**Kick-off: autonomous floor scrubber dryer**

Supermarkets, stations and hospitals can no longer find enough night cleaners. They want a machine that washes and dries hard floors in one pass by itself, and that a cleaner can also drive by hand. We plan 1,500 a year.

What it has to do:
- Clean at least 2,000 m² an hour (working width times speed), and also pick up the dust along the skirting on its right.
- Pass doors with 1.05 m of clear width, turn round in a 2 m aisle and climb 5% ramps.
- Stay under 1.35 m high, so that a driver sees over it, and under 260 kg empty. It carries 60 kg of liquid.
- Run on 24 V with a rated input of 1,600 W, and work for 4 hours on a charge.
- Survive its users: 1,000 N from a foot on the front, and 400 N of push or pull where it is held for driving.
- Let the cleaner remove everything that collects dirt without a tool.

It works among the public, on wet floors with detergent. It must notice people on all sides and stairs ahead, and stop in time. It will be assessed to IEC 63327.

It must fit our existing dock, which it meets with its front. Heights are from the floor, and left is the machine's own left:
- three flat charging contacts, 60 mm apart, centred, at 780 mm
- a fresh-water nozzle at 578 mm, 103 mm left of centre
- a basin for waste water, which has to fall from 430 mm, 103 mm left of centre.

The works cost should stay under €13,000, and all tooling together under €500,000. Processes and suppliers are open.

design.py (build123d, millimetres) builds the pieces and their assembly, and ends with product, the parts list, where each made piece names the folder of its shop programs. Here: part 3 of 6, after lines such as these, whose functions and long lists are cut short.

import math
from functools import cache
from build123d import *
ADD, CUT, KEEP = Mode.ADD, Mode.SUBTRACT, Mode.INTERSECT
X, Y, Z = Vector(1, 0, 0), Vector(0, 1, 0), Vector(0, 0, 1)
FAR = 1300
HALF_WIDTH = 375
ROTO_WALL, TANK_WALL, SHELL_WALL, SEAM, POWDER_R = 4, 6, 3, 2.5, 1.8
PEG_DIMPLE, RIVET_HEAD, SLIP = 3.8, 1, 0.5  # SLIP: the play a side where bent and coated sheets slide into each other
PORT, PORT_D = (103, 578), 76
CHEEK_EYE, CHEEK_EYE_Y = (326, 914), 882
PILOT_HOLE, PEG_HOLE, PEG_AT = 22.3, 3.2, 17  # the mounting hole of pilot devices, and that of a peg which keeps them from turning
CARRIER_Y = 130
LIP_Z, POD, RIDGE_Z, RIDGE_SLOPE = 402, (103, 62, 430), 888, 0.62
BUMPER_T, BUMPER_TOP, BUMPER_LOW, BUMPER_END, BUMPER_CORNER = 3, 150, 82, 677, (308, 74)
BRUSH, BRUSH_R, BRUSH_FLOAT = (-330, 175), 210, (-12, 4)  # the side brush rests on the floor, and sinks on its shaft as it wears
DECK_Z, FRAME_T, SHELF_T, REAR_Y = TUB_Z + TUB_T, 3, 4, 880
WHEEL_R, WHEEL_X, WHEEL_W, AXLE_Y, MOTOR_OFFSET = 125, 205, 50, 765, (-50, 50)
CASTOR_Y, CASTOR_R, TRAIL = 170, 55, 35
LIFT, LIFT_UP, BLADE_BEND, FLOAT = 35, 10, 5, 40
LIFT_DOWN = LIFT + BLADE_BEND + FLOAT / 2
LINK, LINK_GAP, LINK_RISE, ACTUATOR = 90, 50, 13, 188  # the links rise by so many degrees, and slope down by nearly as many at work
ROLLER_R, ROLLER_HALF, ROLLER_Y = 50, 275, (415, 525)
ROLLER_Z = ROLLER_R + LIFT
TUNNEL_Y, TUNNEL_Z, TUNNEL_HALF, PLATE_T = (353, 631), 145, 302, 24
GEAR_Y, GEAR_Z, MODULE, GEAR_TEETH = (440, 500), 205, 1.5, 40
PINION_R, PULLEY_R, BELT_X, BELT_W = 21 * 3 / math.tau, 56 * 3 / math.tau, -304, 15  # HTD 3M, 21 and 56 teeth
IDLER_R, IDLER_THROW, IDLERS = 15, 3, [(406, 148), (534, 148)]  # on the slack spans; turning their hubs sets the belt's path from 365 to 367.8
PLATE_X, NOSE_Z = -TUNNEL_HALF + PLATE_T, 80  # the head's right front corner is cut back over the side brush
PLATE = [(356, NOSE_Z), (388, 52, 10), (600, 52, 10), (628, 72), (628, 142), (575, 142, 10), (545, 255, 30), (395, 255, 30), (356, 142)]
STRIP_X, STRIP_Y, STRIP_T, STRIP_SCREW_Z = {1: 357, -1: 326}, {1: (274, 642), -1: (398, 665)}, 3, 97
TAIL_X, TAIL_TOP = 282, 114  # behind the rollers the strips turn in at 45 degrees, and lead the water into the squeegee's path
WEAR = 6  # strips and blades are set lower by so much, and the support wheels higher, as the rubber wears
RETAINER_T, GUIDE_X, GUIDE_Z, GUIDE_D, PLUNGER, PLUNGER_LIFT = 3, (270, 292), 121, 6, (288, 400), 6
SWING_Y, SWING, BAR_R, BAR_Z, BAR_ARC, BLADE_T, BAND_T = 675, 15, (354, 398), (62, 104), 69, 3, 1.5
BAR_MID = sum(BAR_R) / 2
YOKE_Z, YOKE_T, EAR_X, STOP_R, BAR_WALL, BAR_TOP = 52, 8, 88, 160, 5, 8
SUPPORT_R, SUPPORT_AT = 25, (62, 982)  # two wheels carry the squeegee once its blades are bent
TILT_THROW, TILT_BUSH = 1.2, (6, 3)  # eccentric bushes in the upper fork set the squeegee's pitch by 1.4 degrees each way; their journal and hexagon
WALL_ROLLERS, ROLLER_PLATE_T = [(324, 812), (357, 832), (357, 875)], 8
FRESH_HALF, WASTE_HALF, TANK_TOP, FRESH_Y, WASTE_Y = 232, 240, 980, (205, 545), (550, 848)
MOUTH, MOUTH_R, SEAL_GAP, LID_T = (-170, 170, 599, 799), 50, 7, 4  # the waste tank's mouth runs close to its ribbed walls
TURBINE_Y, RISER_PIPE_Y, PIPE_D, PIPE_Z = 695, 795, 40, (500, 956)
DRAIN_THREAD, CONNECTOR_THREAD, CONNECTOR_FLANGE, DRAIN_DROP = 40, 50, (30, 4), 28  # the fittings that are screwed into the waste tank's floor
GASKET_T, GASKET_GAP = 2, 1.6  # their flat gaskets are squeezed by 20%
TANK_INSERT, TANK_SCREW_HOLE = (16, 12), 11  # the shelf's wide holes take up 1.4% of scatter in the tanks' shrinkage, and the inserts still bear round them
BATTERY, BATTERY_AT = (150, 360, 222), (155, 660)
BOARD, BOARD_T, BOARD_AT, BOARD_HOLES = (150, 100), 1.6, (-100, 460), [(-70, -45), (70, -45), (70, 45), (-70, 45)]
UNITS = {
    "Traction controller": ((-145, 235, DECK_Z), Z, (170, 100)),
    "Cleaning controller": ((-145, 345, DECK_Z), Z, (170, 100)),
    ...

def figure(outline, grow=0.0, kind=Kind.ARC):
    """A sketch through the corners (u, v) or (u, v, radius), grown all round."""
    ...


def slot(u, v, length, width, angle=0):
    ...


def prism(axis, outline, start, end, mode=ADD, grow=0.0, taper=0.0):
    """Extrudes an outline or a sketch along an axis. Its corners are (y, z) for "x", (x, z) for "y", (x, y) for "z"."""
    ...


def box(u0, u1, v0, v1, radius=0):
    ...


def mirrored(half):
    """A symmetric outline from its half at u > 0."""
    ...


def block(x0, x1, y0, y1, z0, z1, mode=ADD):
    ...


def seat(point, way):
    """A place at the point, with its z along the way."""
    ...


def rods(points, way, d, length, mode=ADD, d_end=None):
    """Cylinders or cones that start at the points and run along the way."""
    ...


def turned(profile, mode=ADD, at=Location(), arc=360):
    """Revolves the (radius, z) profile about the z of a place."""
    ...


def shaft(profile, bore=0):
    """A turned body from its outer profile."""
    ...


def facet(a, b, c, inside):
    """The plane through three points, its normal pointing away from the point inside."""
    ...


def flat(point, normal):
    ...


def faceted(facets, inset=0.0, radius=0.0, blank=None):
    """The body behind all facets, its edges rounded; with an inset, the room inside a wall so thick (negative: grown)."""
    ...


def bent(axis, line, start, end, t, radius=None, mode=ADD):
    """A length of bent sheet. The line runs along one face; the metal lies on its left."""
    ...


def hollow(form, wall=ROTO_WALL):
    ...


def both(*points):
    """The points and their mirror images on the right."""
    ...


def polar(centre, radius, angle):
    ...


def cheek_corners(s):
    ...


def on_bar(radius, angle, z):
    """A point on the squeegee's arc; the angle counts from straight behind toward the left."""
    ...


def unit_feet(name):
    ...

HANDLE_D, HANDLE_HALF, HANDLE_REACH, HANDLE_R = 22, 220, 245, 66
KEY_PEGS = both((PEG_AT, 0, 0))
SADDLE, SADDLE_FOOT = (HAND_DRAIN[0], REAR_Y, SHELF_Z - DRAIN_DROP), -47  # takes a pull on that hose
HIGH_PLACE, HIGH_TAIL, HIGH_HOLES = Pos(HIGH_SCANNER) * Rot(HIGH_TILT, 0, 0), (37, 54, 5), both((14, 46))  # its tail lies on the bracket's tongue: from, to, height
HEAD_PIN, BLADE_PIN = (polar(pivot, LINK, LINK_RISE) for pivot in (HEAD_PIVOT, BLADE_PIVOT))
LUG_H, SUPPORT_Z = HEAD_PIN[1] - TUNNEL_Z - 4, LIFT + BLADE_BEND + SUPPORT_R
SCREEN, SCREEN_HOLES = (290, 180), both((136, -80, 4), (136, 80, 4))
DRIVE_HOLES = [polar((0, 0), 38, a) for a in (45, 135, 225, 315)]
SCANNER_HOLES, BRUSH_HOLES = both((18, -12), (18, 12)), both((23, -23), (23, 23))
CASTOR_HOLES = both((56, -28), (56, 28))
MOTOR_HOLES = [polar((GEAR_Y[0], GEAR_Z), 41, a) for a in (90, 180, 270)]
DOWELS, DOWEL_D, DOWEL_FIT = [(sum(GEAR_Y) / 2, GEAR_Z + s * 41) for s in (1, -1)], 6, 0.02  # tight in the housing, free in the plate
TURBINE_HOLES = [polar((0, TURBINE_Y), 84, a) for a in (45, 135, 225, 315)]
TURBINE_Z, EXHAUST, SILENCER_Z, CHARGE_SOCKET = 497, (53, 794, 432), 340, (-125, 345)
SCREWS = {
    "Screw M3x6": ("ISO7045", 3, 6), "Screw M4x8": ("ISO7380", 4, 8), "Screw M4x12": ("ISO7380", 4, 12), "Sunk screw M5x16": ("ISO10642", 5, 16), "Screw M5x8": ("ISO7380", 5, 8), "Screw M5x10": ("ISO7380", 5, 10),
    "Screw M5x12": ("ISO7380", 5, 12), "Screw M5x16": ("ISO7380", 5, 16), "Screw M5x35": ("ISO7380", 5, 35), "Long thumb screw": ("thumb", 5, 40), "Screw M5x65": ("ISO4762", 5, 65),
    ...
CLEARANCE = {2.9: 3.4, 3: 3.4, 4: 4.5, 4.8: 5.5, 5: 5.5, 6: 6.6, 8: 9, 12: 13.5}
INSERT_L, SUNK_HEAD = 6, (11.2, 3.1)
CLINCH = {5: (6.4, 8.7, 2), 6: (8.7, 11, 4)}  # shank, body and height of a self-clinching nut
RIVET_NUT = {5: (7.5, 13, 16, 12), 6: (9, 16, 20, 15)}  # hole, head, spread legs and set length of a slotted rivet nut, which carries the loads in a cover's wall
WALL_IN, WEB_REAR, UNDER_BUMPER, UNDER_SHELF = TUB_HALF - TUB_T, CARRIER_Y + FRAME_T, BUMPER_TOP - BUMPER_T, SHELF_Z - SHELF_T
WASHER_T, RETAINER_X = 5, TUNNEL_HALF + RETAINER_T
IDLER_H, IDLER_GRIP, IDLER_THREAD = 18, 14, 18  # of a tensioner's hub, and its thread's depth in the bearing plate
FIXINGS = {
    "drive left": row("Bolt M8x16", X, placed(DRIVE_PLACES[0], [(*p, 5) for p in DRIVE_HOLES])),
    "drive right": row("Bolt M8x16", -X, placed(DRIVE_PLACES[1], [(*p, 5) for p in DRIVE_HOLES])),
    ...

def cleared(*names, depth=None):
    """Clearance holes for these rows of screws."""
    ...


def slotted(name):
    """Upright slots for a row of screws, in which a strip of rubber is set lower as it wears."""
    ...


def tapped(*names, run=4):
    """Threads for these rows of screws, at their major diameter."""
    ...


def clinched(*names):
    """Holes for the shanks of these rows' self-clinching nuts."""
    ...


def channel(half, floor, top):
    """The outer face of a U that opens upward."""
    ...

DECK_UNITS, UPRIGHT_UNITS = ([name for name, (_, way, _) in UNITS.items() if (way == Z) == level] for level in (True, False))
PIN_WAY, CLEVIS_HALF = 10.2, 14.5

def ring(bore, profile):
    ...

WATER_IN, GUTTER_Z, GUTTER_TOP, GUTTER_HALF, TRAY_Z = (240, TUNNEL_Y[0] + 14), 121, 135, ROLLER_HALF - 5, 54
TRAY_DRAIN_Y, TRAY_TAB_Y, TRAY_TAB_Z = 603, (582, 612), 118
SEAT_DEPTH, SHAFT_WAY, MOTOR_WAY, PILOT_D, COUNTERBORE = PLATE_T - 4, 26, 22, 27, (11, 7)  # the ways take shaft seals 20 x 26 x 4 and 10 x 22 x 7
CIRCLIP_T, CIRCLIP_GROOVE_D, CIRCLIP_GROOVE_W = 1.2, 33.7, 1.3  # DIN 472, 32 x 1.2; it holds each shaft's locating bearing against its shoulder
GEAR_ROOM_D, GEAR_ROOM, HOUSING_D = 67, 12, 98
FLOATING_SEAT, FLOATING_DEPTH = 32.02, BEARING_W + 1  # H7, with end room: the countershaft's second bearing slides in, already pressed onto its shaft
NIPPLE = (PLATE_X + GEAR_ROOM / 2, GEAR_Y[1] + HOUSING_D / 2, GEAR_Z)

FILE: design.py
def make_gear_housing():
    """Two dowels line it up with the bearing plate. Flange sealant closes the joint, and the room is a third full of semi-fluid gear grease, NLGI 00."""
    span = GEAR_Y[1] - GEAR_Y[0]
    with BuildPart() as housing:
        prism("x", slot(sum(GEAR_Y) / 2, GEAR_Z, span + HOUSING_D, HOUSING_D), PLATE_X, PLATE_X + PLATE_T)
        prism("x", slot(sum(GEAR_Y) / 2, GEAR_Z, span + GEAR_ROOM_D, GEAR_ROOM_D), PLATE_X, PLATE_X + GEAR_ROOM, CUT)
        rods([(PLATE_X, GEAR_Y[1], GEAR_Z)], X, FLOATING_SEAT, GEAR_ROOM + FLOATING_DEPTH, CUT)
        rods([(PLATE_X, GEAR_Y[0], GEAR_Z)], X, PILOT_D, PLATE_T, CUT)
        rods([(PLATE_X, *p) for p in DOWELS], X, DOWEL_D - DOWEL_FIT, PLATE_T, CUT)
        rods([NIPPLE], -Y, 6, 18, CUT)
        cleared("motor")
        tapped("gear housing", run=20)
    return housing.part


GEAR_W, GEAR_BORE, BACKLASH, GEAR_TIP = 10, 15, 0.1, MODULE * (GEAR_TEETH / 2 + 1)
GEAR_BLANK = [(10, 16), (10, 1 + GEAR_W), (GEAR_TIP, 1 + GEAR_W), (GEAR_TIP, 1), (10, 1), (10, 0)]


def make_gear():
    pitch = MODULE * GEAR_TEETH / 2
    base, tip, root = pitch * math.cos(math.radians(20)), GEAR_TIP, pitch - 1.25 * MODULE
    involute = lambda r: math.tan(math.acos(base / r)) - math.acos(base / r)
    half = lambda r: math.degrees((math.pi * MODULE / 2 - BACKLASH) / (2 * pitch) + involute(pitch) - involute(r))
    radii = [pitch + MODULE * f for f in (-0.9, -0.4, 0.3, 1)]
    with BuildPart() as gear:
        shaft(GEAR_BLANK, GEAR_BORE)
        chamfer(gear.edges().filter_by(GeomType.CIRCLE).sort_by(SortBy.RADIUS)[:2], 0.5)
        with BuildSketch(mode=Mode.PRIVATE) as gap:
            with BuildLine():
                flanks = [[polar((0, 0), r, s * (180 / GEAR_TEETH - half(r))) for r in radii] for s in (1, -1)]
                for flank in flanks:
                    Spline(*flank)
                Polyline(flanks[0][0], (root, 0.35), (root, -0.35), flanks[1][0])
                Polyline(flanks[0][-1], (tip + 1, 0), flanks[1][-1])
            make_face()
        with BuildSketch(Plane.XY.offset(1)):
            with PolarLocations(0, GEAR_TEETH, start_angle=180 / GEAR_TEETH):
                add(gap.sketch)
        extrude(amount=GEAR_W, mode=CUT)
    return gear.part


SEAT_R, GEAR_SEAT_R, PINION_SEAT_R = 7.504, 7.515, 5.015  # k5 in the bearings, s5 in gear and pinion
COUNTERSHAFT = [(4.5, 63), (PINION_SEAT_R, 62.5), (PINION_SEAT_R, 46), (7, 46), (7, 34), (SEAT_R, 33.5), (SEAT_R, 25), (GEAR_SEAT_R, 24), (GEAR_SEAT_R, 10), (SEAT_R, 9), (SEAT_R, 0.5), (7, 0)]
SHAFT_END, SHAFT_FLAT, DRIVE_PIN_D, DRIVE_PIN_Z, END_THREAD = 31, (6, 21), 5, -17, 14
ROLLER_SHAFT = [(7, SHAFT_END), (SEAT_R, SHAFT_END - 0.5), (SEAT_R, -6.5), (10, -6.5), (10, -30), (3, -44)]  # the cone finds a roller that is pushed in 7 aside
IDLER_STUB = [(2, 54), (6, 46), (6, 26), (10, 26), (10, 0)]
BEARING_SPACER, GUARD_SPACER = (15.5, [(10, 2), (10, 0)]), (15.5, [(10, 4.5), (10, 0)])
SPACER, LONG_SPACER = ((5.5, [(7, STRIP_X[s] - RETAINER_X), (7, 0)]) for s in (-1, 1))


def make_countershaft():
    return ring(0, COUNTERSHAFT)


def make_roller_shaft():  # the origin lies at the inner bearing's face
    with BuildPart() as driver:
        shaft(ROLLER_SHAFT)
        block(SHAFT_FLAT[0], 10, -10, 10, SHAFT_FLAT[1], SHAFT_END, CUT)
        rods([(0, 0, SHAFT_END)], -Z, 6, END_THREAD, CUT)
        rods([(-11, 0, DRIVE_PIN_Z)], X, DRIVE_PIN_D, 22, CUT)
    return driver.part


def make_thread_guard():  # keeps fibres out of the bearing; the pulley's screw clamps it
    return ring(15.3, [(22, 2), (22, 0)])


def make_guard_spacer():  # the shaft seal runs on it
    return ring(*GUARD_SPACER)


def make_bearing_spacer():
    return ring(*BEARING_SPACER)


def make_idler_stub():  # the origin lies on the retainer
    with BuildPart() as stub:
        shaft(IDLER_STUB)
        rods([(0, 0, 0)], Z, 6, END_THREAD, CUT)
    return stub.part


def make_spacer():
    return ring(*SPACER)


def make_long_spacer():
    return ring(*LONG_SPACER)


def make_retainer():
    """Slides onto four pins of the tunnel, and the plunger locks it. With the head lowered it is pulled out under the bumper by its splash strip, and tray and rollers follow it."""
    t, inner = RETAINER_T, GUIDE_X[0] - 9
    front, rear, low, high, roof = TUNNEL_Y[0] - t - SLIP, TUNNEL_Y[1] + t + SLIP, GUIDE_Z - 13, GUIDE_Z + 13, TUNNEL_Z - 3 - SLIP
    with BuildPart() as retainer:
        bent("z", [(inner, front), (RETAINER_X, front), (RETAINER_X, rear), (inner, rear)], low, high, t)
        bent("y", [(RETAINER_X, GUIDE_Z), (RETAINER_X, roof), (ROLLER_HALF + 3, roof)], PLUNGER[1] - 20, PLUNGER[1] + 20, t)
        nose = [(front + 8, 86, 6), (front - 25, 86, 6), (front - 25, low - 3, 3), (front + 8, low - 3)]
        prism("x", [(front + 8, GUIDE_Z), (rear - 8, GUIDE_Z), (rear - 8, 62, 6), (front + 8, 62, 6), *nose], TUNNEL_HALF, RETAINER_X)
        way = GUIDE_D / 2 + 0.15
        prism("y", slot(GUIDE_X[1] - 20, GUIDE_Z, 40 + 2 * way, 2 * way), front, rear, CUT)
        prism("y", [(inner, GUIDE_Z - 8), (inner + 7, GUIDE_Z - way), (inner + 7, GUIDE_Z + way), (inner, GUIDE_Z + 8)], front, rear, CUT)  # lead-in
        rods([(*PLUNGER, roof)], -Z, 5.5, t, CUT)
        prism("x", box(TRAY_TAB_Y[0] + 2, TRAY_TAB_Y[1] - 2, TRAY_TAB_Z - 6, TRAY_TAB_Z + 3, 2), TUNNEL_HALF, RETAINER_X, CUT)  # for the tray's tongue
        clinched("strip left")
        cleared("stubs")
    return retainer.part


def belt_cover_form(w):
    outline = [(u, v, max(radius[0] if radius else 0, 8)) for u, v, *radius in PLATE if (u, v) != (575, 142)]
    outline = [(u, v, r) if (u, v) != (628, 142) else (628, 128, r) for u, v, r in outline]
    outline.insert(5, (572, 140, 10))
    return prism("x", figure(outline, -w), -TUNNEL_HALF + bool(w), -STRIP_X[-1] + w, Mode.PRIVATE, taper=1.5)


def make_belt_cover():  # its rim and the ends of the spacers inside are bedded in neutral silicone; the spacers stay when the thumb screws are out
    with BuildPart() as cover:
        hollow(belt_cover_form, SHELL_WALL)
        cleared("belt cover", "strip right")
    return cover.part


def tray_form(w):
    rear = TUNNEL_Y[1] - 3.5
    sides = [flat((s * (ROLLER_HALF - 3), 0, 138), (s, 0, -0.02)) for s in (1, -1)]
    return faceted([*sides, flat((0, rear, 136), (0, 1, -0.018)), flat((0, ROLLER_Y[1] + ROLLER_R + 2, 110), (0, -1, -0.02)), flat((0, 0, TRAY_Z), -Z), flat((0, 0, 300), Z)], w, 4)


TRAY_WALL, TRAY_RIM = 2.5, [(560, 0), (560, TRAY_TAB_Z), (TRAY_TAB_Y[1], TRAY_TAB_Z), (620, 136), (650, 136), (650, 0)]


def make_debris_tray():
    (front, rear), shoulder = TRAY_TAB_Y, TUNNEL_HALF - 0.5
    with BuildPart() as tray:
        hollow(tray_form, TRAY_WALL)
        prism("x", TRAY_RIM, -300, 300, KEEP)
        tongue = [(shoulder, front + 4), (shoulder + 20, front + 5, 6), (shoulder + 20, rear - 5, 6), (shoulder, rear - 4)]
        prism("z", [(ROLLER_HALF - 5, front), (shoulder, front, 1), *tongue, (shoulder, rear, 1), (ROLLER_HALF - 5, rear)], TRAY_TAB_Z - TRAY_WALL, TRAY_TAB_Z)
        rods([(ROLLER_HALF + 12, (front + rear) / 2, TRAY_TAB_Z)], -Z, 20, TRAY_WALL, CUT)  # finger hole
        rods([(x + dx, TRAY_DRAIN_Y, TRAY_Z) for x in (-165, 0, 165) for dx in range(-60, 61, 20)], Z, 4, TRAY_WALL, CUT)  # the water drains off
    return tray.part


def side_sheet(s, out, t, outline):
    """Runs beside the rollers, so far outside the rubber's inner face, and turns in behind them; the outline is its side view."""
    (start, knee), x, face = STRIP_Y[s], STRIP_X[s], out + t
    line = [(x + face, start), (x + face, knee + face * math.tan(math.pi / 8)), polar((TAIL_X, knee + x - TAIL_X), face, 45)]
    bent("z", [(s * u, v) for u, v in line[::s]], 0, TUNNEL_Z, t, STRIP_T + out)
    prism("x", outline, 0, s * HALF_WIDTH, KEEP)


def splash_strip(s):
    """At work its edge touches the floor."""
    with BuildPart() as strip:
        side_sheet(s, 0, STRIP_T, box(STRIP_Y[s][0], FAR, LIFT, TAIL_TOP, 4))
        slotted("strip left" if s > 0 else "strip right")
    return strip.part


def strip_holder(s):
    """Its tail is lower, and passes under the bumper."""
    (start, knee), low, high = STRIP_Y[s], 66, 134
    with BuildPart() as holder:
        side_sheet(s, STRIP_T, 2, [(start, low, 4), (FAR, low), (FAR, TAIL_TOP), (knee - 8, TAIL_TOP), (knee - 8, high, 4), (start, high, 4)])
        cleared("strip left" if s > 0 else "strip right")
    return holder.part


def make_splash_strip_left():
    return splash_strip(1)


def make_splash_strip_right():  # shorter, to clear the side brush
    return splash_strip(-1)


def make_strip_holder_left():
    return strip_holder(1)


def make_strip_holder_right():
    return strip_holder(-1)


# ---------------------------------------------------------------- squeegee
def arc_of(section, arc):
    turned(section, at=Location((0, SWING_Y, 0), (0, 0, 90 - arc)), arc=2 * arc)


def bar_section():
    (front, rear), (low, top) = BAR_R, BAR_Z
    return [(front, low), (front + BAR_WALL, low), (front + BAR_WALL, top - BAR_TOP), (rear - BAR_WALL, top - BAR_TOP), (rear - BAR_WALL, low), (rear, low), (rear, top), (front, top)]


STUB_D = 33
SUCTION_STUB = 29, [(16, -BAR_TOP), (STUB_D / 2 + 0.03, 0.5 - BAR_TOP), (STUB_D / 2 + 0.03, 0), (19, 0), (19, 38), (18, 40)]  # takes a 38 hose
WALL_ROLLER, ROLLER_RECESS = (8.2, [(17, 13), (18, 12), (18, 1), (17, 0)]), (15, 7)
NOTCH, NOTCH_ANGLES = (10, 8), range(-55, 56, 10)  # wide and high; they let the water in under the front blade
CURVED = {  # inner radius, thickness, lower and upper edge, and the screws
    "front blade": (BAR_R[0] - BLADE_T, BLADE_T, LIFT + 3, BAR_Z[1] - 2, "front band"),
    "rear blade": (BAR_R[1], BLADE_T, LIFT, BAR_Z[1] - 2, "rear band"),
    "front band": (BAR_R[0] - BLADE_T - BAND_T, BAND_T, 66, 98, "front band"),
    "rear band": (BAR_R[1] + BLADE_T, BAND_T, 68, 92, "rear band"),
}


def make_squeegee_bar():
    with BuildPart() as bar:
        arc_of(bar_section(), BAR_ARC)
        rods([on_bar(BAR_MID, 0, BAR_Z[1] + 1)], -Z, STUB_D, BAR_TOP + 2, CUT)
        tapped("front band", "rear band", "bar", "roller plates", run=2)
    return bar.part


def curved_strip(radius, t, low, high, screws, holes=cleared, notches=()):
    with BuildPart() as strip:
        arc_of(box(radius, radius + t, low, high), BAR_ARC)
        holes(screws)
        for angle in notches:
            with Locations(Location(on_bar(radius, angle, low), -angle)):
                Box(NOTCH[0], 4 * t, 2 * NOTCH[1], mode=CUT)
    return strip.part


def make_front_blade():
    return curved_strip(*CURVED["front blade"], slotted, NOTCH_ANGLES)


def make_rear_blade():
    return curved_strip(*CURVED["rear blade"], slotted)


def make_front_band():
    return curved_strip(*CURVED["front band"])


def make_rear_band():
    return curved_strip(*CURVED["rear band"])


def make_end_plug():
    with BuildPart() as plug:
        with BuildSketch():
            Rectangle(BAR_R[1] - BAR_R[0] - 2 * BAR_WALL, BAR_Z[1] - BAR_TOP - LIFT - 4, align=(Align.CENTER, Align.MAX))
        extrude(amount=4, both=True)
    return plug.part


def make_suction_stub():
    return ring(*SUCTION_STUB)


def make_squeegee_carrier():
    y, z = BLADE_PIN
    with BuildPart() as carrier:
        bent("y", channel(EAR_X, BAR_Z[1], z + LINK_GAP + 12), y - 17, y + 15, 4, 5)
        prism("z", mirrored([(62, y), (62, y + 20), (124, y + 20, 6), (124, y + 50, 10), (40, y + 78, 20)]), BAR_Z[1], BAR_Z[1] + 4)
        rods([on_bar(BAR_MID, 0, BAR_Z[1] - 1)], Z, 40, 6, CUT)
        tapped("squeegee pivots", "squeegee tilt")
        cleared("bar")
    return carrier.part


def make_wheel_leg():  # welded under the carrier; the axle is set in its slot, which sets the blades' bend
    y, lower, wide = SUPPORT_AT[1], 2, 8.4
    with BuildPart() as leg:
        prism("x", [(y + 2, BAR_Z[1]), (y + 28, BAR_Z[1]), (y + 12, SUPPORT_Z - 12, 9), (y - 13, SUPPORT_Z - 12, 9), (y - 13, SUPPORT_Z + 16, 9)], 0, 4)
        prism("x", slot(y, SUPPORT_Z + (WEAR - lower) / 2, WEAR + lower + wide, wide, 90), 0, 4, CUT)
    return leg.part


def make_roller_plate():
    """Drawn for the left end; turned over, it serves the right."""
    with BuildPart() as plate:
        prism("z", [(310, 798, 12), (370, 806, 12), (370, 888, 12), (300, 935, 40), (255, 980, 12), (228, 954, 12), (292, 872, 40)], 0, ROLLER_PLATE_T)
        rods([(*p, 0) for p in WALL_ROLLERS], Z, 6, ROLLER_PLATE_T, CUT)
        rods([(p.X, p.Y, 0) for p, _ in FIXINGS["roller plates"]["seats"][:2]], Z, CLEARANCE[8], ROLLER_PLATE_T, CUT)
    return plate.part


def make_wall_roller():
    with BuildPart() as roller:
        shaft(WALL_ROLLER[1], WALL_ROLLER[0])
        rods([(0, 0, ROLLER_RECESS[1])], Z, ROLLER_RECESS[0], 10, CUT)
    return roller.part


def make_cleaning_board():
    with BuildPart() as board:
        with BuildSketch():
            Rectangle(*BOARD)
            with Locations(*BOARD_HOLES):
                Circle(1.6, mode=CUT)
        extrude(amount=BOARD_T)
    return board.part


# ---------------------------------------------------------------- standard parts
def lathed(*profiles):
    with BuildPart() as part:
        for profile in profiles:
            turned(profile)
    return part.part


def hexagon(across, start, end, mode=ADD):
    with BuildSketch() as section:
        RegularPolygon(across / 2, 6, major_radius=False)
    prism("z", section.sketch, start, end, mode)


HEADS = {("ISO7380", 4): (7.6, 2.2), ("ISO7380", 5): (9.5, 2.75), ("ISO7380", 6): (10.5, 3.3), ("ISO7045", 3): (5.6, 2.4), ("TAPPING", 2.9): (5.5, 2.4), ("TAPPING", 4.8): (9.1, 4),
         ("ISO4762", 5): (8.5, 5), ("ISO4762", 6): (10, 6), ("ISO7379", 8): (16, 7), ("ISO7379", 6): (13, 5.5)}
SHOULDERS, HEXAGONS = {"Pivot screw": (9.95, 6), "Roller screw": (7.95, 7.4), "Axle screw": (9.95, 20)}, {8: (13, 5.3), 12: (18, 7.5)}


def make_screw(name):
    standard, d, length = SCREWS[name]
    with BuildPart() as screw:
        turned([(0, -length), (0.4 * d, -length), (d / 2, 0.1 * d - length), (d / 2, 0), (0, 0)])
        if standard == "ISO10642":
            rods([(0, 0, 0)], -Z, *SUNK_HEAD, d_end=d)
            hexagon(3, -1.9, 0, CUT)
        elif standard == "ISO4017":
            hexagon(HEXAGONS[d][0], 0, HEXAGONS[d][1])
        elif standard == "thumb":
            turned([(0, 0), (5, 0), (5, 5), (8, 5), (8, 9, 0.5), (0, 9)])
            rods([(*polar((0, 0), 8.3, a), 5) for a in range(0, 360, 30)], Z, 1.6, 4, CUT)
        elif standard == "peg":
            turned([(0, 0), (4.95, 0), (4.95, PEG_DIMPLE + 6.1), (5.6, PEG_DIMPLE + 7.5), (5.6, PEG_DIMPLE + 9), (3.5, PEG_DIMPLE + 13), (0, PEG_DIMPLE + 13)])
            hexagon(3, PEG_DIMPLE + 10, PEG_DIMPLE + 13, CUT)
        elif standard == "knob":
            turned([(0, 0), (9, 0), (9, 10), (18, 13), (18, 21, 3), (0, 23)])
            rods([(*polar((0, 0), 22, a), 9) for a in range(0, 360, 60)], Z, 12, 15, CUT)
        else:
            across, high = HEADS[standard, d]
            shoulder, foot = SHOULDERS.get(name, (0, 0))
            if shoulder:
                rods([(0, 0, 0)], Z, shoulder, foot)
            crown = {"ISO7380": (0.2, 0.22), "ISO7045": (0.55, 0.33), "TAPPING": (0.55, 0.33)}.get(standard, (0.9, 0.45))
            turned([(0, foot), (across / 2, foot), (across / 2, foot + crown[0] * high), (crown[1] * across, foot + high), (0, foot + high)])
            hexagon(0.55 * d, foot + 0.45 * high, foot + high, CUT)
    return screw.part


def make_rivet_nut(d):
    """As set: its legs are spread behind the wall. The origin lies on its head."""
    hole, head, legs, long = RIVET_NUT[d]
    r, behind = hole / 2, -RIVET_HEAD - ROTO_WALL
    outside = [(head / 2, 0), (head / 2, -RIVET_HEAD), (r, -RIVET_HEAD), (r, behind), (legs / 2, behind), (legs / 2, behind - 1.5), (r, behind - 1.5), (r, -long)]
    return lathed([*outside, (d / 2, -long), (d / 2, behind - 1.5), (d / 2 + 0.4, behind - 1.5), (d / 2 + 0.4, 0)])


def make_blind_insert():
    r, deep = TANK_INSERT[0] / 2, TANK_INSERT[1]
    return lathed([(3, 0), (r, 0), (r, -deep), (0, -deep), (0, 1.5 - deep), (3, 1.5 - deep)])


def make_shaft_seal(bore, outside, wide):
    return lathed([(bore / 2 + 0.8, 0), (outside / 2 + 0.04, 0), (outside / 2 + 0.04, wide), (bore / 2 + 0.8, wide), (bore / 2, 0.6 * wide), (bore / 2, 0.5 * wide)])


def make_grease_nipple():
    with BuildPart() as nipple:
        turned([(0, -5.5), (3, -5.5), (3, 0), (2.2, 3), (2.2, 5), (3.25, 7), (2, 10), (0, 10)])
        hexagon(7, 0, 3)
    return nipple.part


def make_guide_pin():
    r, knurl = GUIDE_D / 2, GUIDE_D / 2 + 0.045
    return lathed([(0, 0), (knurl, 0), (knurl, 2.8), (r, 3), (r, 14), (2, 16), (0, 16)])


def make_plunger():
    with BuildPart() as body:
        hexagon(12, 0, 18)
        rods([(0, 0, 0)], -Z, 10, 3)
        rods([(0, 0, -3)], Z, 5.1, 21, CUT)
        rods([(0, 0, 4)], Z, 8, 2 + PLUNGER_LIFT, CUT)
    return body.part


def make_plunger_pin():
    return lathed([(0, -8), (2, -8), (2.5, -7.5), (2.5, 4), (3.9, 4), (3.9, 6), (2.5, 6), (2.5, 18.2), (6, 18.2), (6, 26), (10.5, 29), (10.5, 33, 2), (0, 34)])


def make_clinch_nut(d):
    shank, body, high = CLINCH[d]
    return lathed([(d / 2, -0.9), (shank / 2, -0.9), (shank / 2, 0), (body / 2, 0), (body / 2, high), (d / 2, high)])


NUTS = {"M5": (5, 8, 4.7, 1.5), "M6": (6, 10, 5.2, 1.8), "M8": (8, 13, 6.8, 2.4), "M12": (12, 18, 10.8, 0), "catch": (12, 18, 6, 0), "stop": (22, 28, 6, 0)}  # thread, flats, height, nylon collar


def make_nut(size):
    d, across, high, collar = NUTS[size]
    with BuildPart() as nut:
        hexagon(across, 0, high)
        if collar:
            rods([(0, 0, high)], Z, 0.94 * across, collar, d_end=0.8 * across)
        rods([(0, 0, 0)], Z, d, high + collar, CUT)
    return nut.part


def make_tilt_bush():
    """The origin lies on the carrier's ear; it is drawn in the middle of its range, with its bore straight down."""
    journal, flange = TILT_BUSH
    with BuildPart() as bush:
        rods([(0, 0, 0)], Z, SHOULDERS["Pivot screw"][0], journal)
        hexagon(17, journal, journal + flange)
        rods([(0, -TILT_THROW, 0)], Z, 6.1, journal + flange, CUT)
    return bush.part


def make_e_clip():
    with BuildPart() as clip:
        turned(box(4, 8, 0, 1))
        prism("z", [(0, 3.2), (2.6, 3.2), (9, 5.5), (9, -5.5), (2.6, -3.2), (0, -3.2)], 0, 1, CUT)
    return clip.part


def make_circlip():  # drawn as it sits in its groove
    rim, web, lug, eye, gap = CIRCLIP_GROOVE_D / 2, 3.2, 5.4, 2.5, 8
    eyes = [polar((0, 0), rim - lug / 2, s * 28) for s in (1, -1)]
    with BuildPart() as clip:
        turned(box(rim - web, rim, 0, CIRCLIP_T))
        rods([(*p, 0) for p in eyes], Z, lug - 0.4, CIRCLIP_T)
        block(0, rim, -gap / 2, gap / 2, 0, CIRCLIP_T, CUT)
        rods([(*p, 0) for p in eyes], Z, eye, CIRCLIP_T, CUT)
    return clip.part


# ---------------------------------------------------------------- bought units: running gear
def make_gearmotor():
    """Gearbox, motor, brake and encoder; the origin lies on the flange."""
    u, v = MOTOR_OFFSET
    with BuildPart() as case:
        prism("z", slot(u / 2, v / 2, math.hypot(u, v) + 96, 96, math.degrees(math.atan2(v, u))), -50, 0)
        turned([(0, -255), (24, -255), (24, -238), (42, -238), (42, -202), (47, -200), (47, -50), (0, -50)], at=Location((u, v, 0)))
        rods([(u, v + 40, -220)], Y, 8, 34)  # the brake's hand release, so that the machine can be pushed
        rods([(u, v + 72, -220)], Y, 14, 14)
        rods([(0, 0, 0)], Z, 40, 5)
        rods([(0, 0, -40)], Z, 25.1, 45, CUT)
        rods([(*p, 0) for p in DRIVE_HOLES], -Z, 8, 16, CUT)
    return case.part


def make_gearmotor_shaft():
    with BuildPart() as output:
        turned([(0, -39.9), (12.5, -39.9), (12.5, 12), (10, 12), (10, 51), (9, 52), (4, 52), (4, 32), (0, 32)])
        block(8, 12.5, -3, 3, 17, 47)  # parallel key 6 x 6
    return output.part


def make_wheel():
    with BuildPart() as wheel:
        turned([(10.02, 0), (28, 0), (32, 14), (88, 14), (94, 0), (WHEEL_R, 0, 10), (WHEEL_R, WHEEL_W, 10), (94, WHEEL_W), (88, 30), (32, 30), (26, 41), (10.02, 41)])
        block(8, 12.8, -3.02, 3.02, 0, 41, CUT)
    return wheel.part


def make_castor_plate():
    with BuildPart() as plate:
        prism("z", box(-68, 68, -42, 42, 10), -4, 0)
        turned([(0, -4), (35, -4), (35, -10), (10, -10), (10, -22), (14, -22), (14, -25), (0, -25)])
        rods([(*p, 0) for p in CASTOR_HOLES], -Z, CLEARANCE[8], 4, CUT)
    return plate.part


def make_castor_fork():
    axle = CASTOR_R - UNDER_BUMPER
    with BuildPart() as fork:
        rods([(0, 0, -10.05)], -Z, 70, 11.9)
        for s in (1, -1):
            prism("x", [(-30, -18), (30, -18), (TRAIL + 18, axle - 14, 14), (TRAIL - 20, axle - 14, 14), (-30, -90)], s * 28, s * 34)
        block(-34, 34, -30, 30, -21.9, -18)
        prism("y", mirrored([(32, -18), (45, -80), (45, -122, 8)]), -34, -30)  # foot guard
        rods([(-36, TRAIL, axle)], X, 12, 72)
        rods([(0, 0, -10)], -Z, 20.1, 13, CUT)
    return fork.part


def make_castor_wheel():
    return lathed([(6.03, -27.8), (12, -27.8), (14, -18), (38, -18), (42, -25), (CASTOR_R, -25, 8), (CASTOR_R, 25, 8), (42, 25), (38, 18), (14, 18), (12, 27.8), (6.03, 27.8)])


def make_actuator():
    """The origin lies on the pin of its forked upper end."""
    with BuildPart() as case:
        prism("z", slot(21, 0, 80, 38), -50, -17)
        rods([(0, 0, -50)], -Z, 34, 105)
        rods([(42, 0, -50)], -Z, 36, 66)
        prism("x", box(-11, 11, -21, 11, 3), -CLEVIS_HALF, CLEVIS_HALF)
        block(-3, 3, -12, 12, -14, 12, CUT)
        rods([(-CLEVIS_HALF, 0, 0)], X, 10.1, 2 * CLEVIS_HALF, CUT)
        rods([(0, 0, -75 + LIFT_UP)], -Z, 26.2, 8 + LIFT_UP + LIFT_DOWN, CUT)
        rods([(0, 0, -100)], -Z, 20.2, 56, CUT)
    return case.part


def make_actuator_rod():
    with BuildPart() as rod:
        turned([(0, -75), (13, -75), (13, -83), (10, -83), (10, -ACTUATOR - 10), (9, -ACTUATOR - 11), (0, -ACTUATOR - 11)])
        rods([(-11, 0, -ACTUATOR)], X, 10.1, 22, CUT)
    return rod.part


def make_brush_motor():
    with BuildPart() as case:
        turned([(7.6, 3), (PILOT_D / 2 - 0.01, 3), (PILOT_D / 2 - 0.01, 0), (48, 0), (48, -150), (45, -153), (45, -185, 6), (0, -185), (0, -150), (7.6, -150), (7.6, -135), (33, -135), (33, -20), (7.6, -20)])
        rods([(GEAR_Y[0] - y, z - GEAR_Z, 0) for y, z in MOTOR_HOLES], -Z, 6, 14, CUT)
    return case.part


def make_brush_rotor():
    return lathed([(0, -149), (7.5, -149), (7.5, -134.9), (32, -134.9), (32, -20.1), (GEAR_SEAT_R, -20.1), (GEAR_SEAT_R, 28), (PINION_SEAT_R, 28), (PINION_SEAT_R, 66), (0, 66)])


def toothed(radius, teeth):
    rods([(*polar((0, 0), radius, 360 * k / teeth), 2) for k in range(teeth)], Z, 1.8, BELT_W, CUT)


def make_pinion():
    with BuildPart() as pinion:
        turned([(5, 1), (12, 1), (12, 2), (PINION_R, 2), (PINION_R, 17), (12, 17), (12, 18), (5, 18)])
        toothed(PINION_R, 21)
    return pinion.part


def make_pulley():
    with BuildPart() as pulley:
        turned([(7.52, 0), (10, 0), (10, 1), (PULLEY_R, 1), (PULLEY_R, 18), (9.5, 18), (9.5, 12.4), (7.52, 12.4)])
        block(SHAFT_FLAT[0] + 0.03, 8, -6, 6, 1.2, 12.4)
        toothed(PULLEY_R, 56)
    return pulley.part


BELT_T = 1.4


def make_belt():
    """Drawn for the front roller, with the origin on the roller's axis; turned over, it serves the rear."""
    pinion, idler = ((y - ROLLER_Y[0], z - ROLLER_Z) for y, z in ((GEAR_Y[0], GEAR_Z), IDLERS[0]))
    with BuildPart() as belt:
        for grow, mode in ((BELT_T, ADD), (0.02, CUT)):
            wheels = [((0, 0), PULLEY_R + grow), (pinion, PINION_R + grow), (idler, grow - IDLER_R - BELT_T - 0.02)]  # the idler runs on its back
            spans = []
            for (a, ra), (b, rb) in zip(wheels, wheels[1:] + wheels[:1]):
                angle = math.degrees(math.atan2(b[1] - a[1], b[0] - a[0]) - math.acos((ra - rb) / math.dist(a, b)))
                spans += [polar(a, ra, angle), polar(b, rb, angle)]
            with BuildSketch():
                Polygon(*spans, align=None)
                for centre, radius in wheels:
                    with Locations(centre):
                        Circle(abs(radius), mode=ADD if radius > 0 else CUT)
            extrude(amount=BELT_W - 0.4, mode=mode)
    return belt.part


def make_tensioner():
    """An eccentric hub: a pin spanner turns it about its screw, which then clamps it. The origin lies on the bearing plate."""
    with BuildPart() as hub:
        turned([(0, 0), (11, 0), (11, 8), (12.4, 8), (12.4, 11), (11, 11), (11, IDLER_H), (0, IDLER_H)])
        rods([(0, -IDLER_THROW, 0)], Z, 6.2, IDLER_H, CUT)
        rods([(0, -IDLER_THROW, IDLER_GRIP)], Z, 11, IDLER_H, CUT)
        rods(both((4, 6, IDLER_H)), -Z, 3, 4, CUT)
    return hub.part


def make_tensioner_roller():
    return lathed([(11.03, 1.5), (IDLER_R, 1.5), (IDLER_R, 17.5), (11.03, 17.5), (11.03, 11.1), (12.5, 11.1), (12.5, 7.9), (11.03, 7.9)])

def make_roller():
    with BuildPart() as roller:
        with BuildSketch(Plane.XY.offset(-ROLLER_HALF)):
            Circle(25)
            with PolarLocations(0, 20):
                Polygon((20, -1), (ROLLER_R - 0.1, -2.5), (ROLLER_R - 0.1, 2.5), (20, 1), align=None)
        extrude(amount=2 * ROLLER_HALF)
        rods([(0, 0, -ROLLER_HALF)], Z, 20.1, 39, CUT)
        rods([(0, 0, -ROLLER_HALF)], Z, 26, 3, CUT, 20)
        block(-19, 19, -2.55, 2.55, -ROLLER_HALF, -ROLLER_HALF + 13, CUT)
        rods([(0, 0, ROLLER_HALF)], -Z, 12.1, 29, CUT)
        rods([(0, 0, ROLLER_HALF)], -Z, 22, 5, CUT, 12)
    return roller.part


def make_side_motor():
    with BuildPart() as case:
        prism("z", box(-32, 32, -32, 32, 8), 0, 44)
        rods([(-8, 30, 23)], Y, 42, 92)
        rods([(0, 0, 0)], Z, 16.1, 36, CUT)
        rods([(*p, 0) for p in BRUSH_HOLES], Z, 5, 12, CUT)
    return case.part


HUB_Z, HUB_HEX = (82, 98), 13  # the side brush's hexagonal bore, and its shaft across the flats


def make_side_shaft():
    end, shoulder = (z + way for z, way in zip(HUB_Z, BRUSH_FLOAT))
    with BuildPart() as output:
        turned(box(0, 8, shoulder, 185.9))
        hexagon(HUB_HEX, end, shoulder)
        rods([(0, 0, end)], Z, 6, 14, CUT)
    return output.part


TUFTS = 64


def make_side_brush():
    with BuildPart() as brush:
        turned([(0, HUB_Z[1]), (44, HUB_Z[1]), (54, 84), (46, 68), (16, 68), (11, 73), (11, HUB_Z[0]), (0, HUB_Z[0])])
        hexagon(HUB_HEX + 0.2, *HUB_Z, CUT)
        tufts = []
        for tier, (root, tip) in enumerate((((48, 88), (BRUSH_R, 1.4)), ((47, 80), (BRUSH_R - 22, 1.4)), ((44, 73), (BRUSH_R - 48, 1.4)))):
            start, end = Vector(root[0], 0, root[1]), Vector(tip[0], 0, tip[1])
            across = Plane(origin=start, x_dir=Y, z_dir=end - start)
            tuft = loft([across.offset(along) * figure(box(-half, half, -1.5, 1.5)) for along, half in ((0, 1.3), ((end - start).length, 2.7))], mode=Mode.PRIVATE)
            tufts += [tuft.rotate(Axis.Z, 360 * (k + tier / 3) / TUFTS) for k in range(TUFTS)]
        add(tufts)
    return brush.part


def make_turbine():
    bend = Vector(EXHAUST[0], EXHAUST[1] - TURBINE_Y, -35)
    out = Vector(bend.X, bend.Y).normalized()
    with BuildPart() as case:
        turned([(20, 0), (70, 0), (70, -62), (48, -72), (48, -150), (40, -165), (0, -165), (0, -140), (6.1, -140), (6.1, -55), (65, -55), (65, -5), (20, -5)])
        for x, y in TURBINE_HOLES:
            prism("z", slot(0.94 * x, 0.94 * (y - TURBINE_Y), 30, 20, math.degrees(math.atan2(y - TURBINE_Y, x))), -5, 0)
            rods([(x, y - TURBINE_Y, 0)], -Z, CLEARANCE[5], 5, CUT)
        for d, start, mode in ((36, 66, ADD), (32, 55, CUT)):  # the outlet turns down
            rods([out * start + bend.Z * Z], out, d, Vector(bend.X, bend.Y).length - start + d / 2, mode)
            rods([bend], -Z, d - 2, TURBINE_Z + bend.Z - EXHAUST[2], mode)
    return case.part


def make_turbine_fan():
    with BuildPart() as fan:
        turned([(0, -139.9), (6, -139.9), (6, -50), (62, -50), (62, -47), (10, -47), (6, -12), (0, -12)])
        with BuildSketch(Plane.XY.offset(-47)):
            with PolarLocations(41, 9):
                Rectangle(38, 1.5, rotation=30)
        extrude(amount=36)
    return fan.part


# ---------------------------------------------------------------- bought units: sensors, lights and controls
def make_scanner():
    """The origin lies on its mounting face, with the body below; at the rear it stands on that face."""
    with BuildPart() as scanner:
        turned([(0, 0), (38, 0), (38, -8), (33, -9), (33, -14), (28, -34), (33, -36), (34, -40), (34, -78, 4), (0, -78)])
        rods([(*p, 0) for p in SCANNER_HOLES], -Z, 4, 8, CUT)
    return scanner.part


def make_high_scanner():
    with BuildPart() as scanner:
        turned([(0, 0), (27, 0, 3), (30, 12), (33, 13), (33, 18), (35, 19), (35, 36), (0, 36)])
        block(-24, 24, 15, HIGH_TAIL[1], HIGH_TAIL[2], 20)
        rods([(*p, HIGH_TAIL[2]) for p in HIGH_HOLES], Z, 4, 8, CUT)
    return scanner.part


def eared(reach):
    prism("z", slot(0, 0, 2 * reach + 10, 10), 0, 4)
    rods(both((reach, 0, 0)), Z, CLEARANCE[2.9], 4, CUT)


def make_camera(length):
    with BuildPart() as camera:
        prism("z", slot(0, 0, length, 26), -2.8, 23)
        eared(length / 2 + 8)
        rods([(x * length, 0, -2.8) for x in (-0.33, -0.1, 0.2, 0.36)], Z, 10, 0.8, CUT)
    return camera.part


def make_cheek_camera(s):
    a, b, _, _ = cheek_corners(s)
    front = facet(a, b, (s * 305, 821, 977), (0, 920, 900)).offset(-2)
    with BuildPart() as camera:
        prism("y", slot(s * CHEEK_EYE[0], CHEEK_EYE[1], 92, 22, 90), 800, CHEEK_EYE_Y - 1)
        split(bisect_by=front, keep=Keep.BOTTOM)
        for up in (-32, -10, 18, 34):  # lenses and projector
            eye = Axis((s * CHEEK_EYE[0], 800, CHEEK_EYE[1] + up), Y).intersect(front)
            rods([eye], -front.z_dir, 10, 0.8, CUT)
    return camera.part


def make_fill_port():
    with BuildPart() as port:
        turned([(0, -5), (30, -5), (30, -2), (32, -2), (32, -5.9), (36, -5.9), (36, 30), (20, 45), (6, 45), (6, 70), (4, 70), (4, 40), (0, 40)])  # takes a hose 12
        block(-30, 30, -0.4, 0.4, -5, -4, CUT)  # the line between its two flaps
        eared(PORT_D / 2 + 8)
    return port.part


def make_floor_eye():
    """Snaps into a 3 mm sheet from above and looks down at the floor."""
    return lathed([(0, -27), (9, -27), (9, -28), (13, -28), *barbed(28, BUMPER_T), (15.5, 0), (15.5, 1), (0, 1)])


def make_drive_switch():
    """Clips round the handle; the machine drives by hand only while it is held. The origin lies on the tube's axis."""
    with BuildPart() as switch:
        prism("x", box(-17, 17, -30, 9, 6), -35, 35)
        prism("x", slot(0, 10, HANDLE_D + 20, HANDLE_D, 90), -35, 35, CUT)
        prism("z", slot(0, 0, 54, 20), -34, -30)
    return switch.part


def make_key_switch():
    """Its barbs hold it in the console, and two pegs take the key's torque."""
    with BuildPart() as switch:
        turned([(0, -30), (10.5, -30), *barbed(PILOT_HOLE, ROTO_WALL), (21, 0), (20, 3), (10, 3), (9, 6), (0, 6)])
        rods(KEY_PEGS, -Z, 3, ROTO_WALL)
        block(-1, 1, -4, 4, 1, 6, CUT)
    return switch.part


def make_charge_socket():
    return lathed([(0, -20), (14, -20), *barbed(30, FRAME_T), (20, 0), (20, 4), (17, 4), (17, 12, 2), (0, 12)])


def make_beacon_base():
    with BuildPart() as base:
        turned([(6, 0), (37, 0), (37, 30), (36, 31), (33, 31), (33, 3), (10, 3), (10, 70), (0, 72), (0, 10), (6, 10)])
        rods(both((20, 0, 0)), Z, CLEARANCE[4], 3, CUT)
    return base.part


def make_beacon_dome():
    with BuildPart() as dome:
        turned([(31, 23), (33, 23), (33, 31), (35, 31), (30.5, 92, 9), (0, 93), (0, 91), (28.5, 90, 7), (31, 35)])
        for angle in range(0, 360, 15):
            rods([(*polar((0, 0), 35.3, angle), 34)], Vector(*polar((0, 0), -4.5, angle), 61), 2.6, 48, CUT)
    return dome.part


def make_stop_collar():
    with BuildPart() as collar:
        turned([(0, -40), (10, -40), (10, -14), (11, -14), (11, 0), (22, 0), (21, 4), (18, 6), (17, 18), (0, 18)])
        rods([(0, PEG_AT, 0)], -Z, 3, 3)  # keeps it from turning
    return collar.part


def make_screen():
    with BuildPart() as screen:
        prism("z", box(-SCREEN[0] / 2, SCREEN[0] / 2, -SCREEN[1] / 2, SCREEN[1] / 2, 10), 0, 3)
        prism("z", box(-128, 128, -84, 84, 8), 3, 15, taper=15)
        prism("z", box(-109, 109, -68, 68), 14.4, 15, CUT)
        rods([(x, y, 0) for x, y, _ in SCREEN_HOLES], Z, CLEARANCE[4], 3, CUT)
    return screen.part


def plate_of(outline, t):
    with BuildPart() as plate:
        prism("z", outline, 0, t)
    return plate.part


def make_key_cap():
    with BuildPart() as cap:
        prism("z", box(-15, 15, -15, 15, 4), 0, 1.5)
        prism("z", box(-12, 12, -12, 12, 3), -6, 0, grow=GRIP)
    return cap.part


TERMINALS = (190, 130)


def make_battery():
    wide, long, high = BATTERY
    with BuildPart() as pack:
        prism("z", box(-wide / 2, wide / 2, -long / 2, long / 2, 10), 0, high)
        prism("z", box(-32, 32, -long / 2 - 19, long / 2 + 19, 5), 0, 6)
        rods([(x, y * (long / 2 + 10), 0) for x in (-20, 20) for y in (-1, 1)], Z, CLEARANCE[6], 6, CUT)
        rods([(0, -long / 2, z) for z in TERMINALS], -Y, 16, 10)
    return pack.part


UNIT_HEIGHTS = {"Traction controller": 48, "Cleaning controller": 48, "Contactor": 60, "Second contactor": 60, "Main fuse": 26, "Charge fuse": 26, "Precharge relay": 34, "Fuse box": 30, "Converter": 34,
                "Water pump": 70, "Dosing pump": 50, "Water valve": 50, "Computer": 52, "Safety controller": 36, "Inlet valve": 50, "Modem": 26, "Horn": 30, "Charge contacts": 20, "Drain valve": 66}


def make_unit(name):
    (long, wide), high = UNITS[name][2], UNIT_HEIGHTS[name]
    half = long / 2 - 15
    with BuildPart() as unit:
        prism("z", box(-long / 2, long / 2, -wide / 2, wide / 2, 4), 0, 3)
        if name.endswith("pump"):
            rods([(-half, 0, high / 2 + 2)], X, high - 4, 1.2 * half)
            prism("x", box(2 - high / 2, high / 2 - 2, 3, high, 8), 0.2 * half, half)
            block(-half, half, -10, 10, 3, 10)
            rods([(0.6 * half, -high / 2 - 8, high / 2)], Y, 12, high + 16)
        elif name == "Drain valve":
            block(-half, half, -14, wide / 2, 3, high)
            rods([(0, POD[2] - UNITS[name][0][2], CARRIER_Y - POD[1])], Y, 50, 48)
            block(-40, 40, -50, -22, 45, 62)
            rods([(0, POD[2] - UNITS[name][0][2], CARRIER_Y - POD[1])], Y, 36, 30, CUT)
        else:
            prism("z", box(-half, half, 2 - wide / 2, wide / 2 - 2, 3), 3, high)
            if name.endswith(("controller", "Computer")):  # cooling fins and the rows of sockets; on the upright units they face up and down, where the plugs have room
                for k in range(1, int(half / 7)):
                    block(-half + 14 * k - 3, -half + 14 * k + 3, 20 - wide / 2, wide / 2, high - 8, high, CUT)
                for x in (-0.6 * half, 0, 0.6 * half):
                    if name in DECK_UNITS:
                        block(x - 8, x + 8, 6 - wide / 2, 15 - wide / 2, high - 6, high, CUT)
                    else:
                        for s in (1, -1):
                            block(x - 8, x + 8, s * (wide / 2 - 8), s * wide / 2, 8, 15, CUT)
            if name == "Inlet valve":  # barbs: the inlet, and the outlets to fresh tank and rinse nozzle
                rods([(-half, 0, 32)], -X, 12, 14)
                rods([(2, 2 - wide / 2, 40)], -Y, 12, 18)
                rods([(19, 2 - wide / 2, 40)], -Y, 8, 18)
            if name == "Horn":  # its mouth
                rods([(0, 0, high)], -Z, 30, 12, CUT, 10)
            if name == "Charge contacts":
                for x in (-60, 0, 60):
                    block(x - 20, x + 20, -22, -18, high - 5, 95)
                rods([(0, 0, 0)], Z, 28, 5, CUT)  # its terminals lie here
        rods([(x, y, 0) for x, y, _ in unit_feet(name)], Z, CLEARANCE[5], 3, CUT)
    return unit.part


# ---------------------------------------------------------------- bought units: water parts, hinges and latch
GRIP, BARB, SQUEEZE = 0.05, 0.4, 0.8  # on the radius: a ribbed plug's oversize, a barb, and a rubber neck's oversize


def barbed(hole, wall):
    """The profile of a neck that snaps into a wall, from its tip to the wall's outer face."""
    r = hole / 2
    return [(r - 0.5, -wall - 3), (r + BARB, -wall - 0.1), (r - 0.05, -wall - 0.1), (r - 0.05, 0)]


def make_grommet(hole, t):
    """Lines a hole in a sheet; the origin lies on the sheet's face."""
    r, lip = hole / 2, 0.56 * hole
    return lathed([(r - 2, -2), (lip, -2), (lip, 0), (r, 0), (r, t), (lip, t), (lip, t + 2), (r - 2, t + 2)])


def make_rubber_bush(hole):
    """The origin lies under its flange."""
    r = hole / 2
    return lathed([(r - 2, -6), (1.025 * r, -6), (1.025 * r, 0), (r + 2, 0), (r + 2, 2), (r - 2, 2)])


def make_strainer():
    ribs = [p for z in range(-138, -60, 9) for p in ((17, z), (22, z + 1), (22, z + 4), (17, z + 5))]
    with BuildPart() as strainer:
        turned([(0, -142), (17, -142), *ribs, (17, -40), (22, -38), (22, 0), (0, 0)])
        rods([(-36, y, -20) for y in (-9, 9)], X, 12, 22)
        rods([(0, y, 0) for y in (-14, 14)], -Z, 5, 12, CUT)
        rods([(0, 15, -20)], Y, 18, 13)  # the stop cock ahead of the screen
        rods([(0, 16, -20)], Y, 8.1, 12, CUT)
        rods([(0, 18, -20)], Y, 12, 3.2, CUT)
    return strainer.part


def make_strainer_lever():  # reached through the side flap
    with BuildPart() as lever:
        rods([(0, 16.1, -20)], Y, 8, 13)
        rods([(0, 18.1, -20)], Y, 11.8, 3)
        prism("y", slot(0, -32, 38, 14, 90), 28.2, 35)
    return lever.part


def rubber_neck(neck, bore):
    """The profile of a push-in fitting's neck and flange; the origin lies on the tank's outer face."""
    tip = -TANK_WALL - 3
    return [(bore, tip), (neck / 2 - 1, tip), (neck / 2 + SQUEEZE, tip + 2), (neck / 2 + SQUEEZE, 0), (neck / 2 + 4, 0), (neck / 2 + 4, 3)]


def tank_fitting(neck, barb, length):
    bore = barb / 2 - 2
    return lathed([*rubber_neck(neck, bore), (barb / 2, 3), (barb / 2, length), (bore, length)])


def hose_elbow(neck, barb, rise, reach):
    """A fitting whose barb turns along y; neck: its profile from the bore round to its outside."""
    bore, body = barb / 2 - 2, barb / 2 + 1
    with BuildPart() as elbow:
        turned([*neck, (body, neck[-1][1]), (body, rise + body), (0, rise + body), (0, rise + bore + 0.5), (bore + 0.5, rise + bore + 0.5)])
        rods([(0, bore + 0.5, rise)], Y, barb, reach - bore - 0.5)
        rods([(0, 0, rise)], Y, barb, bore + 1)
        rods([(0, 0, 0)], Z, 2 * bore + 1, rise + bore + 0.5, CUT)
        rods([(0, 0, rise)], Y, 2 * bore, reach, CUT)
    return elbow.part


def tank_elbow(neck, barb, rise, reach):
    return hose_elbow(rubber_neck(neck, barb / 2 - 1.5), barb, rise, reach)


DRAIN_SOCKET, SLEEVE_L, CONNECTOR_L, RING_NUT_H = 11.5, 18, 22, 12


def make_drain_fitting():
    """The drain sleeve screws into it from inside the tank, and the floor is clamped between them. The origin lies on the tank's outer face."""
    r = DRAIN_THREAD / 2
    return hose_elbow([(14.5, DRAIN_SOCKET), (r, DRAIN_SOCKET), (r, 0), (r + 5, 0), (r + 5, 3), (r + 3, 3), (r + 3, 14.5)], 32, DRAIN_DROP, 48)


def make_drain_sleeve():
    r = DRAIN_THREAD / 2
    with BuildPart() as sleeve:
        turned([(r - 4, -SLEEVE_L), (r, -SLEEVE_L), (r, 0), (r + 5, 0), (r + 4, 2), (r - 4, 2)])
        block(2 - r, r - 2, -2, 2, -3, 2, CUT)  # for the key
    return sleeve.part


def make_tank_connector():
    """A standpipe is cemented through it. The origin lies on its flange, which bears on the gasket under the tank."""
    bore, r, (flange, t) = PIPE_D / 2 + 0.05, CONNECTOR_THREAD / 2, CONNECTOR_FLANGE
    return lathed([(bore, -CONNECTOR_L), (r, -CONNECTOR_L), (r, 0), (flange, 0), (flange, t), (bore, t)])


def make_ring_nut():
    r = CONNECTOR_THREAD / 2
    with BuildPart() as nut:
        turned(box(r, r + 6, 0, RING_NUT_H))
        rods([(*polar((0, 0), r + 7, a), 3) for a in range(0, 360, 45)], Z, 7, RING_NUT_H, CUT)
    return nut.part


def make_gasket(thread):
    return lathed(box(thread / 2 + 0.05, thread / 2 + 5, 0, GASKET_T))


def make_tank_seal():
    """Grips the edge of the waste tank's mouth; the vacuum draws the lid down and squeezes it by 30%."""
    edge, under = box(*MOUTH, MOUTH_R), TANK_TOP - TANK_WALL
    with BuildPart() as seal:
        prism("z", edge, TANK_TOP, TANK_TOP + SEAL_GAP / 0.7, grow=12)
        prism("z", edge, under, TANK_TOP)
        prism("z", edge, under - 3, under, grow=5)
        prism("z", edge, under - 3, TANK_TOP + 2 * SEAL_GAP, CUT, grow=-3)
    return seal.part


def make_level_sensor(floats):
    stem = [p for depth in floats[::-1] for p in ((4, -depth - 15), (11, -depth - 15), (11, 15 - depth), (4, 15 - depth))]
    return lathed([(0, -floats[-1] - 20), (4, -floats[-1] - 20), *stem, (4, -9), *barbed(24, TANK_WALL), (16, 0), (16, 8), (0, 8)])


def make_silencer():
    """A foam-lined box behind the rear frame; the origin lies on its inlet, and the air leaves by the slots at its outer end."""
    with BuildPart() as silencer:
        prism("y", box(-25, 140, -36, 52, 6), 0, 3)
        prism("y", box(-23, 138, -34, 34, 8), 3, 38)
        rods([(0, 0, 0)], -Y, 34, 28)
        prism("y", box(-21, 136, -32, 32, 6), 3, 36, CUT)
        rods([(0, 3, 0)], -Y, 30, 31, CUT)
        for x in range(70, 131, 10):
            prism("y", slot(x, 0, 52, 5, 90), 36, 38, CUT)
        rods([(point.X - EXHAUST[0], 0, point.Z - SILENCER_Z) for point, _ in FIXINGS["silencer"]["seats"]], Y, CLEARANCE[5], 3, CUT)
    return silencer.part


CAP_Z = 27  # the drain cap's axis, off the console


def make_hose_clip():
    with BuildPart() as clip:
        block(-9, 9, -10, 10, 0, 8)
        rods([(0, -10, CAP_Z)], Y, 44, 20)
        rods([(0, -10, CAP_Z)], Y, 40, 20, CUT)
        block(-17, 17, -10, 10, CAP_Z, 2 * CAP_Z, CUT)
        rods([(0, 0, 3)], Z, 11, 8, CUT)
        rods([(0, 0, 0)], Z, CLEARANCE[5], 3, CUT)
    return clip.part


def make_hose_saddle():
    """The origin lies on the hose's axis, at the rear frame."""
    with BuildPart() as saddle:
        rods([(0, 0, 0)], -Y, 46, 14)
        prism("y", slot(SADDLE_FOOT / 2, 0, 20 - SADDLE_FOOT, 20), -3, 0)
        rods([(0, 0, 0)], -Y, 38, 14, CUT)
        rods([(SADDLE_FOOT, 0, 0)], -Y, CLEARANCE[5], 3, CUT)
    return saddle.part


def make_drain_cap():
    """Barb, body, the soft sleeve that is pinched shut while the hose is lowered, and the cap."""
    return lathed([(14, -65), (16, -65), (16, -35), (20, -35), (20, 10), (24, 10), (24, 16), (17, 16), (17, 76), (24, 76), (24, 98, 3), (0, 98), (0, 94), (14, 94)])


def make_float_head():
    """Pushed onto the standpipe, and pulled off by hand to be rinsed; the air rises through the cage, where the float shuts it off."""
    with BuildPart() as head:
        prism("z", slot(0, -30, 112, 52, 90), -14, 24)
        rods([(0, -62, -14)], -Z, 60, 76)
        rods([(0, 0, -14)], Z, PIPE_D - 0.04, 14, CUT)
        prism("z", slot(0, -31, 98, 36, 90), 0, 21, CUT)
        rods([(0, -62, -17)], -Z, 54, 70, CUT)
        rods([(0, -62, -17)], Z, 34, 18, CUT)
        for z in range(-80, -20, 12):
            block(-31, 31, -74, -50, z, z + 6, CUT)
    return head.part


def make_elbow():
    with BuildPart() as elbow:
        turned([(16, -30), (19, -30), (24, -4), (24, 17), (20.05, 17), (20.05, 0), (16, 0)])
        with BuildSketch(Plane.XY.offset(-30)):
            Circle(19)
            Circle(16, mode=CUT)
        revolve(axis=Axis((0, 30, -30), X), revolution_arc=90)
        turned(box(16, 19, 0, 20), at=seat((0, 30, -60), Y))
    return elbow.part
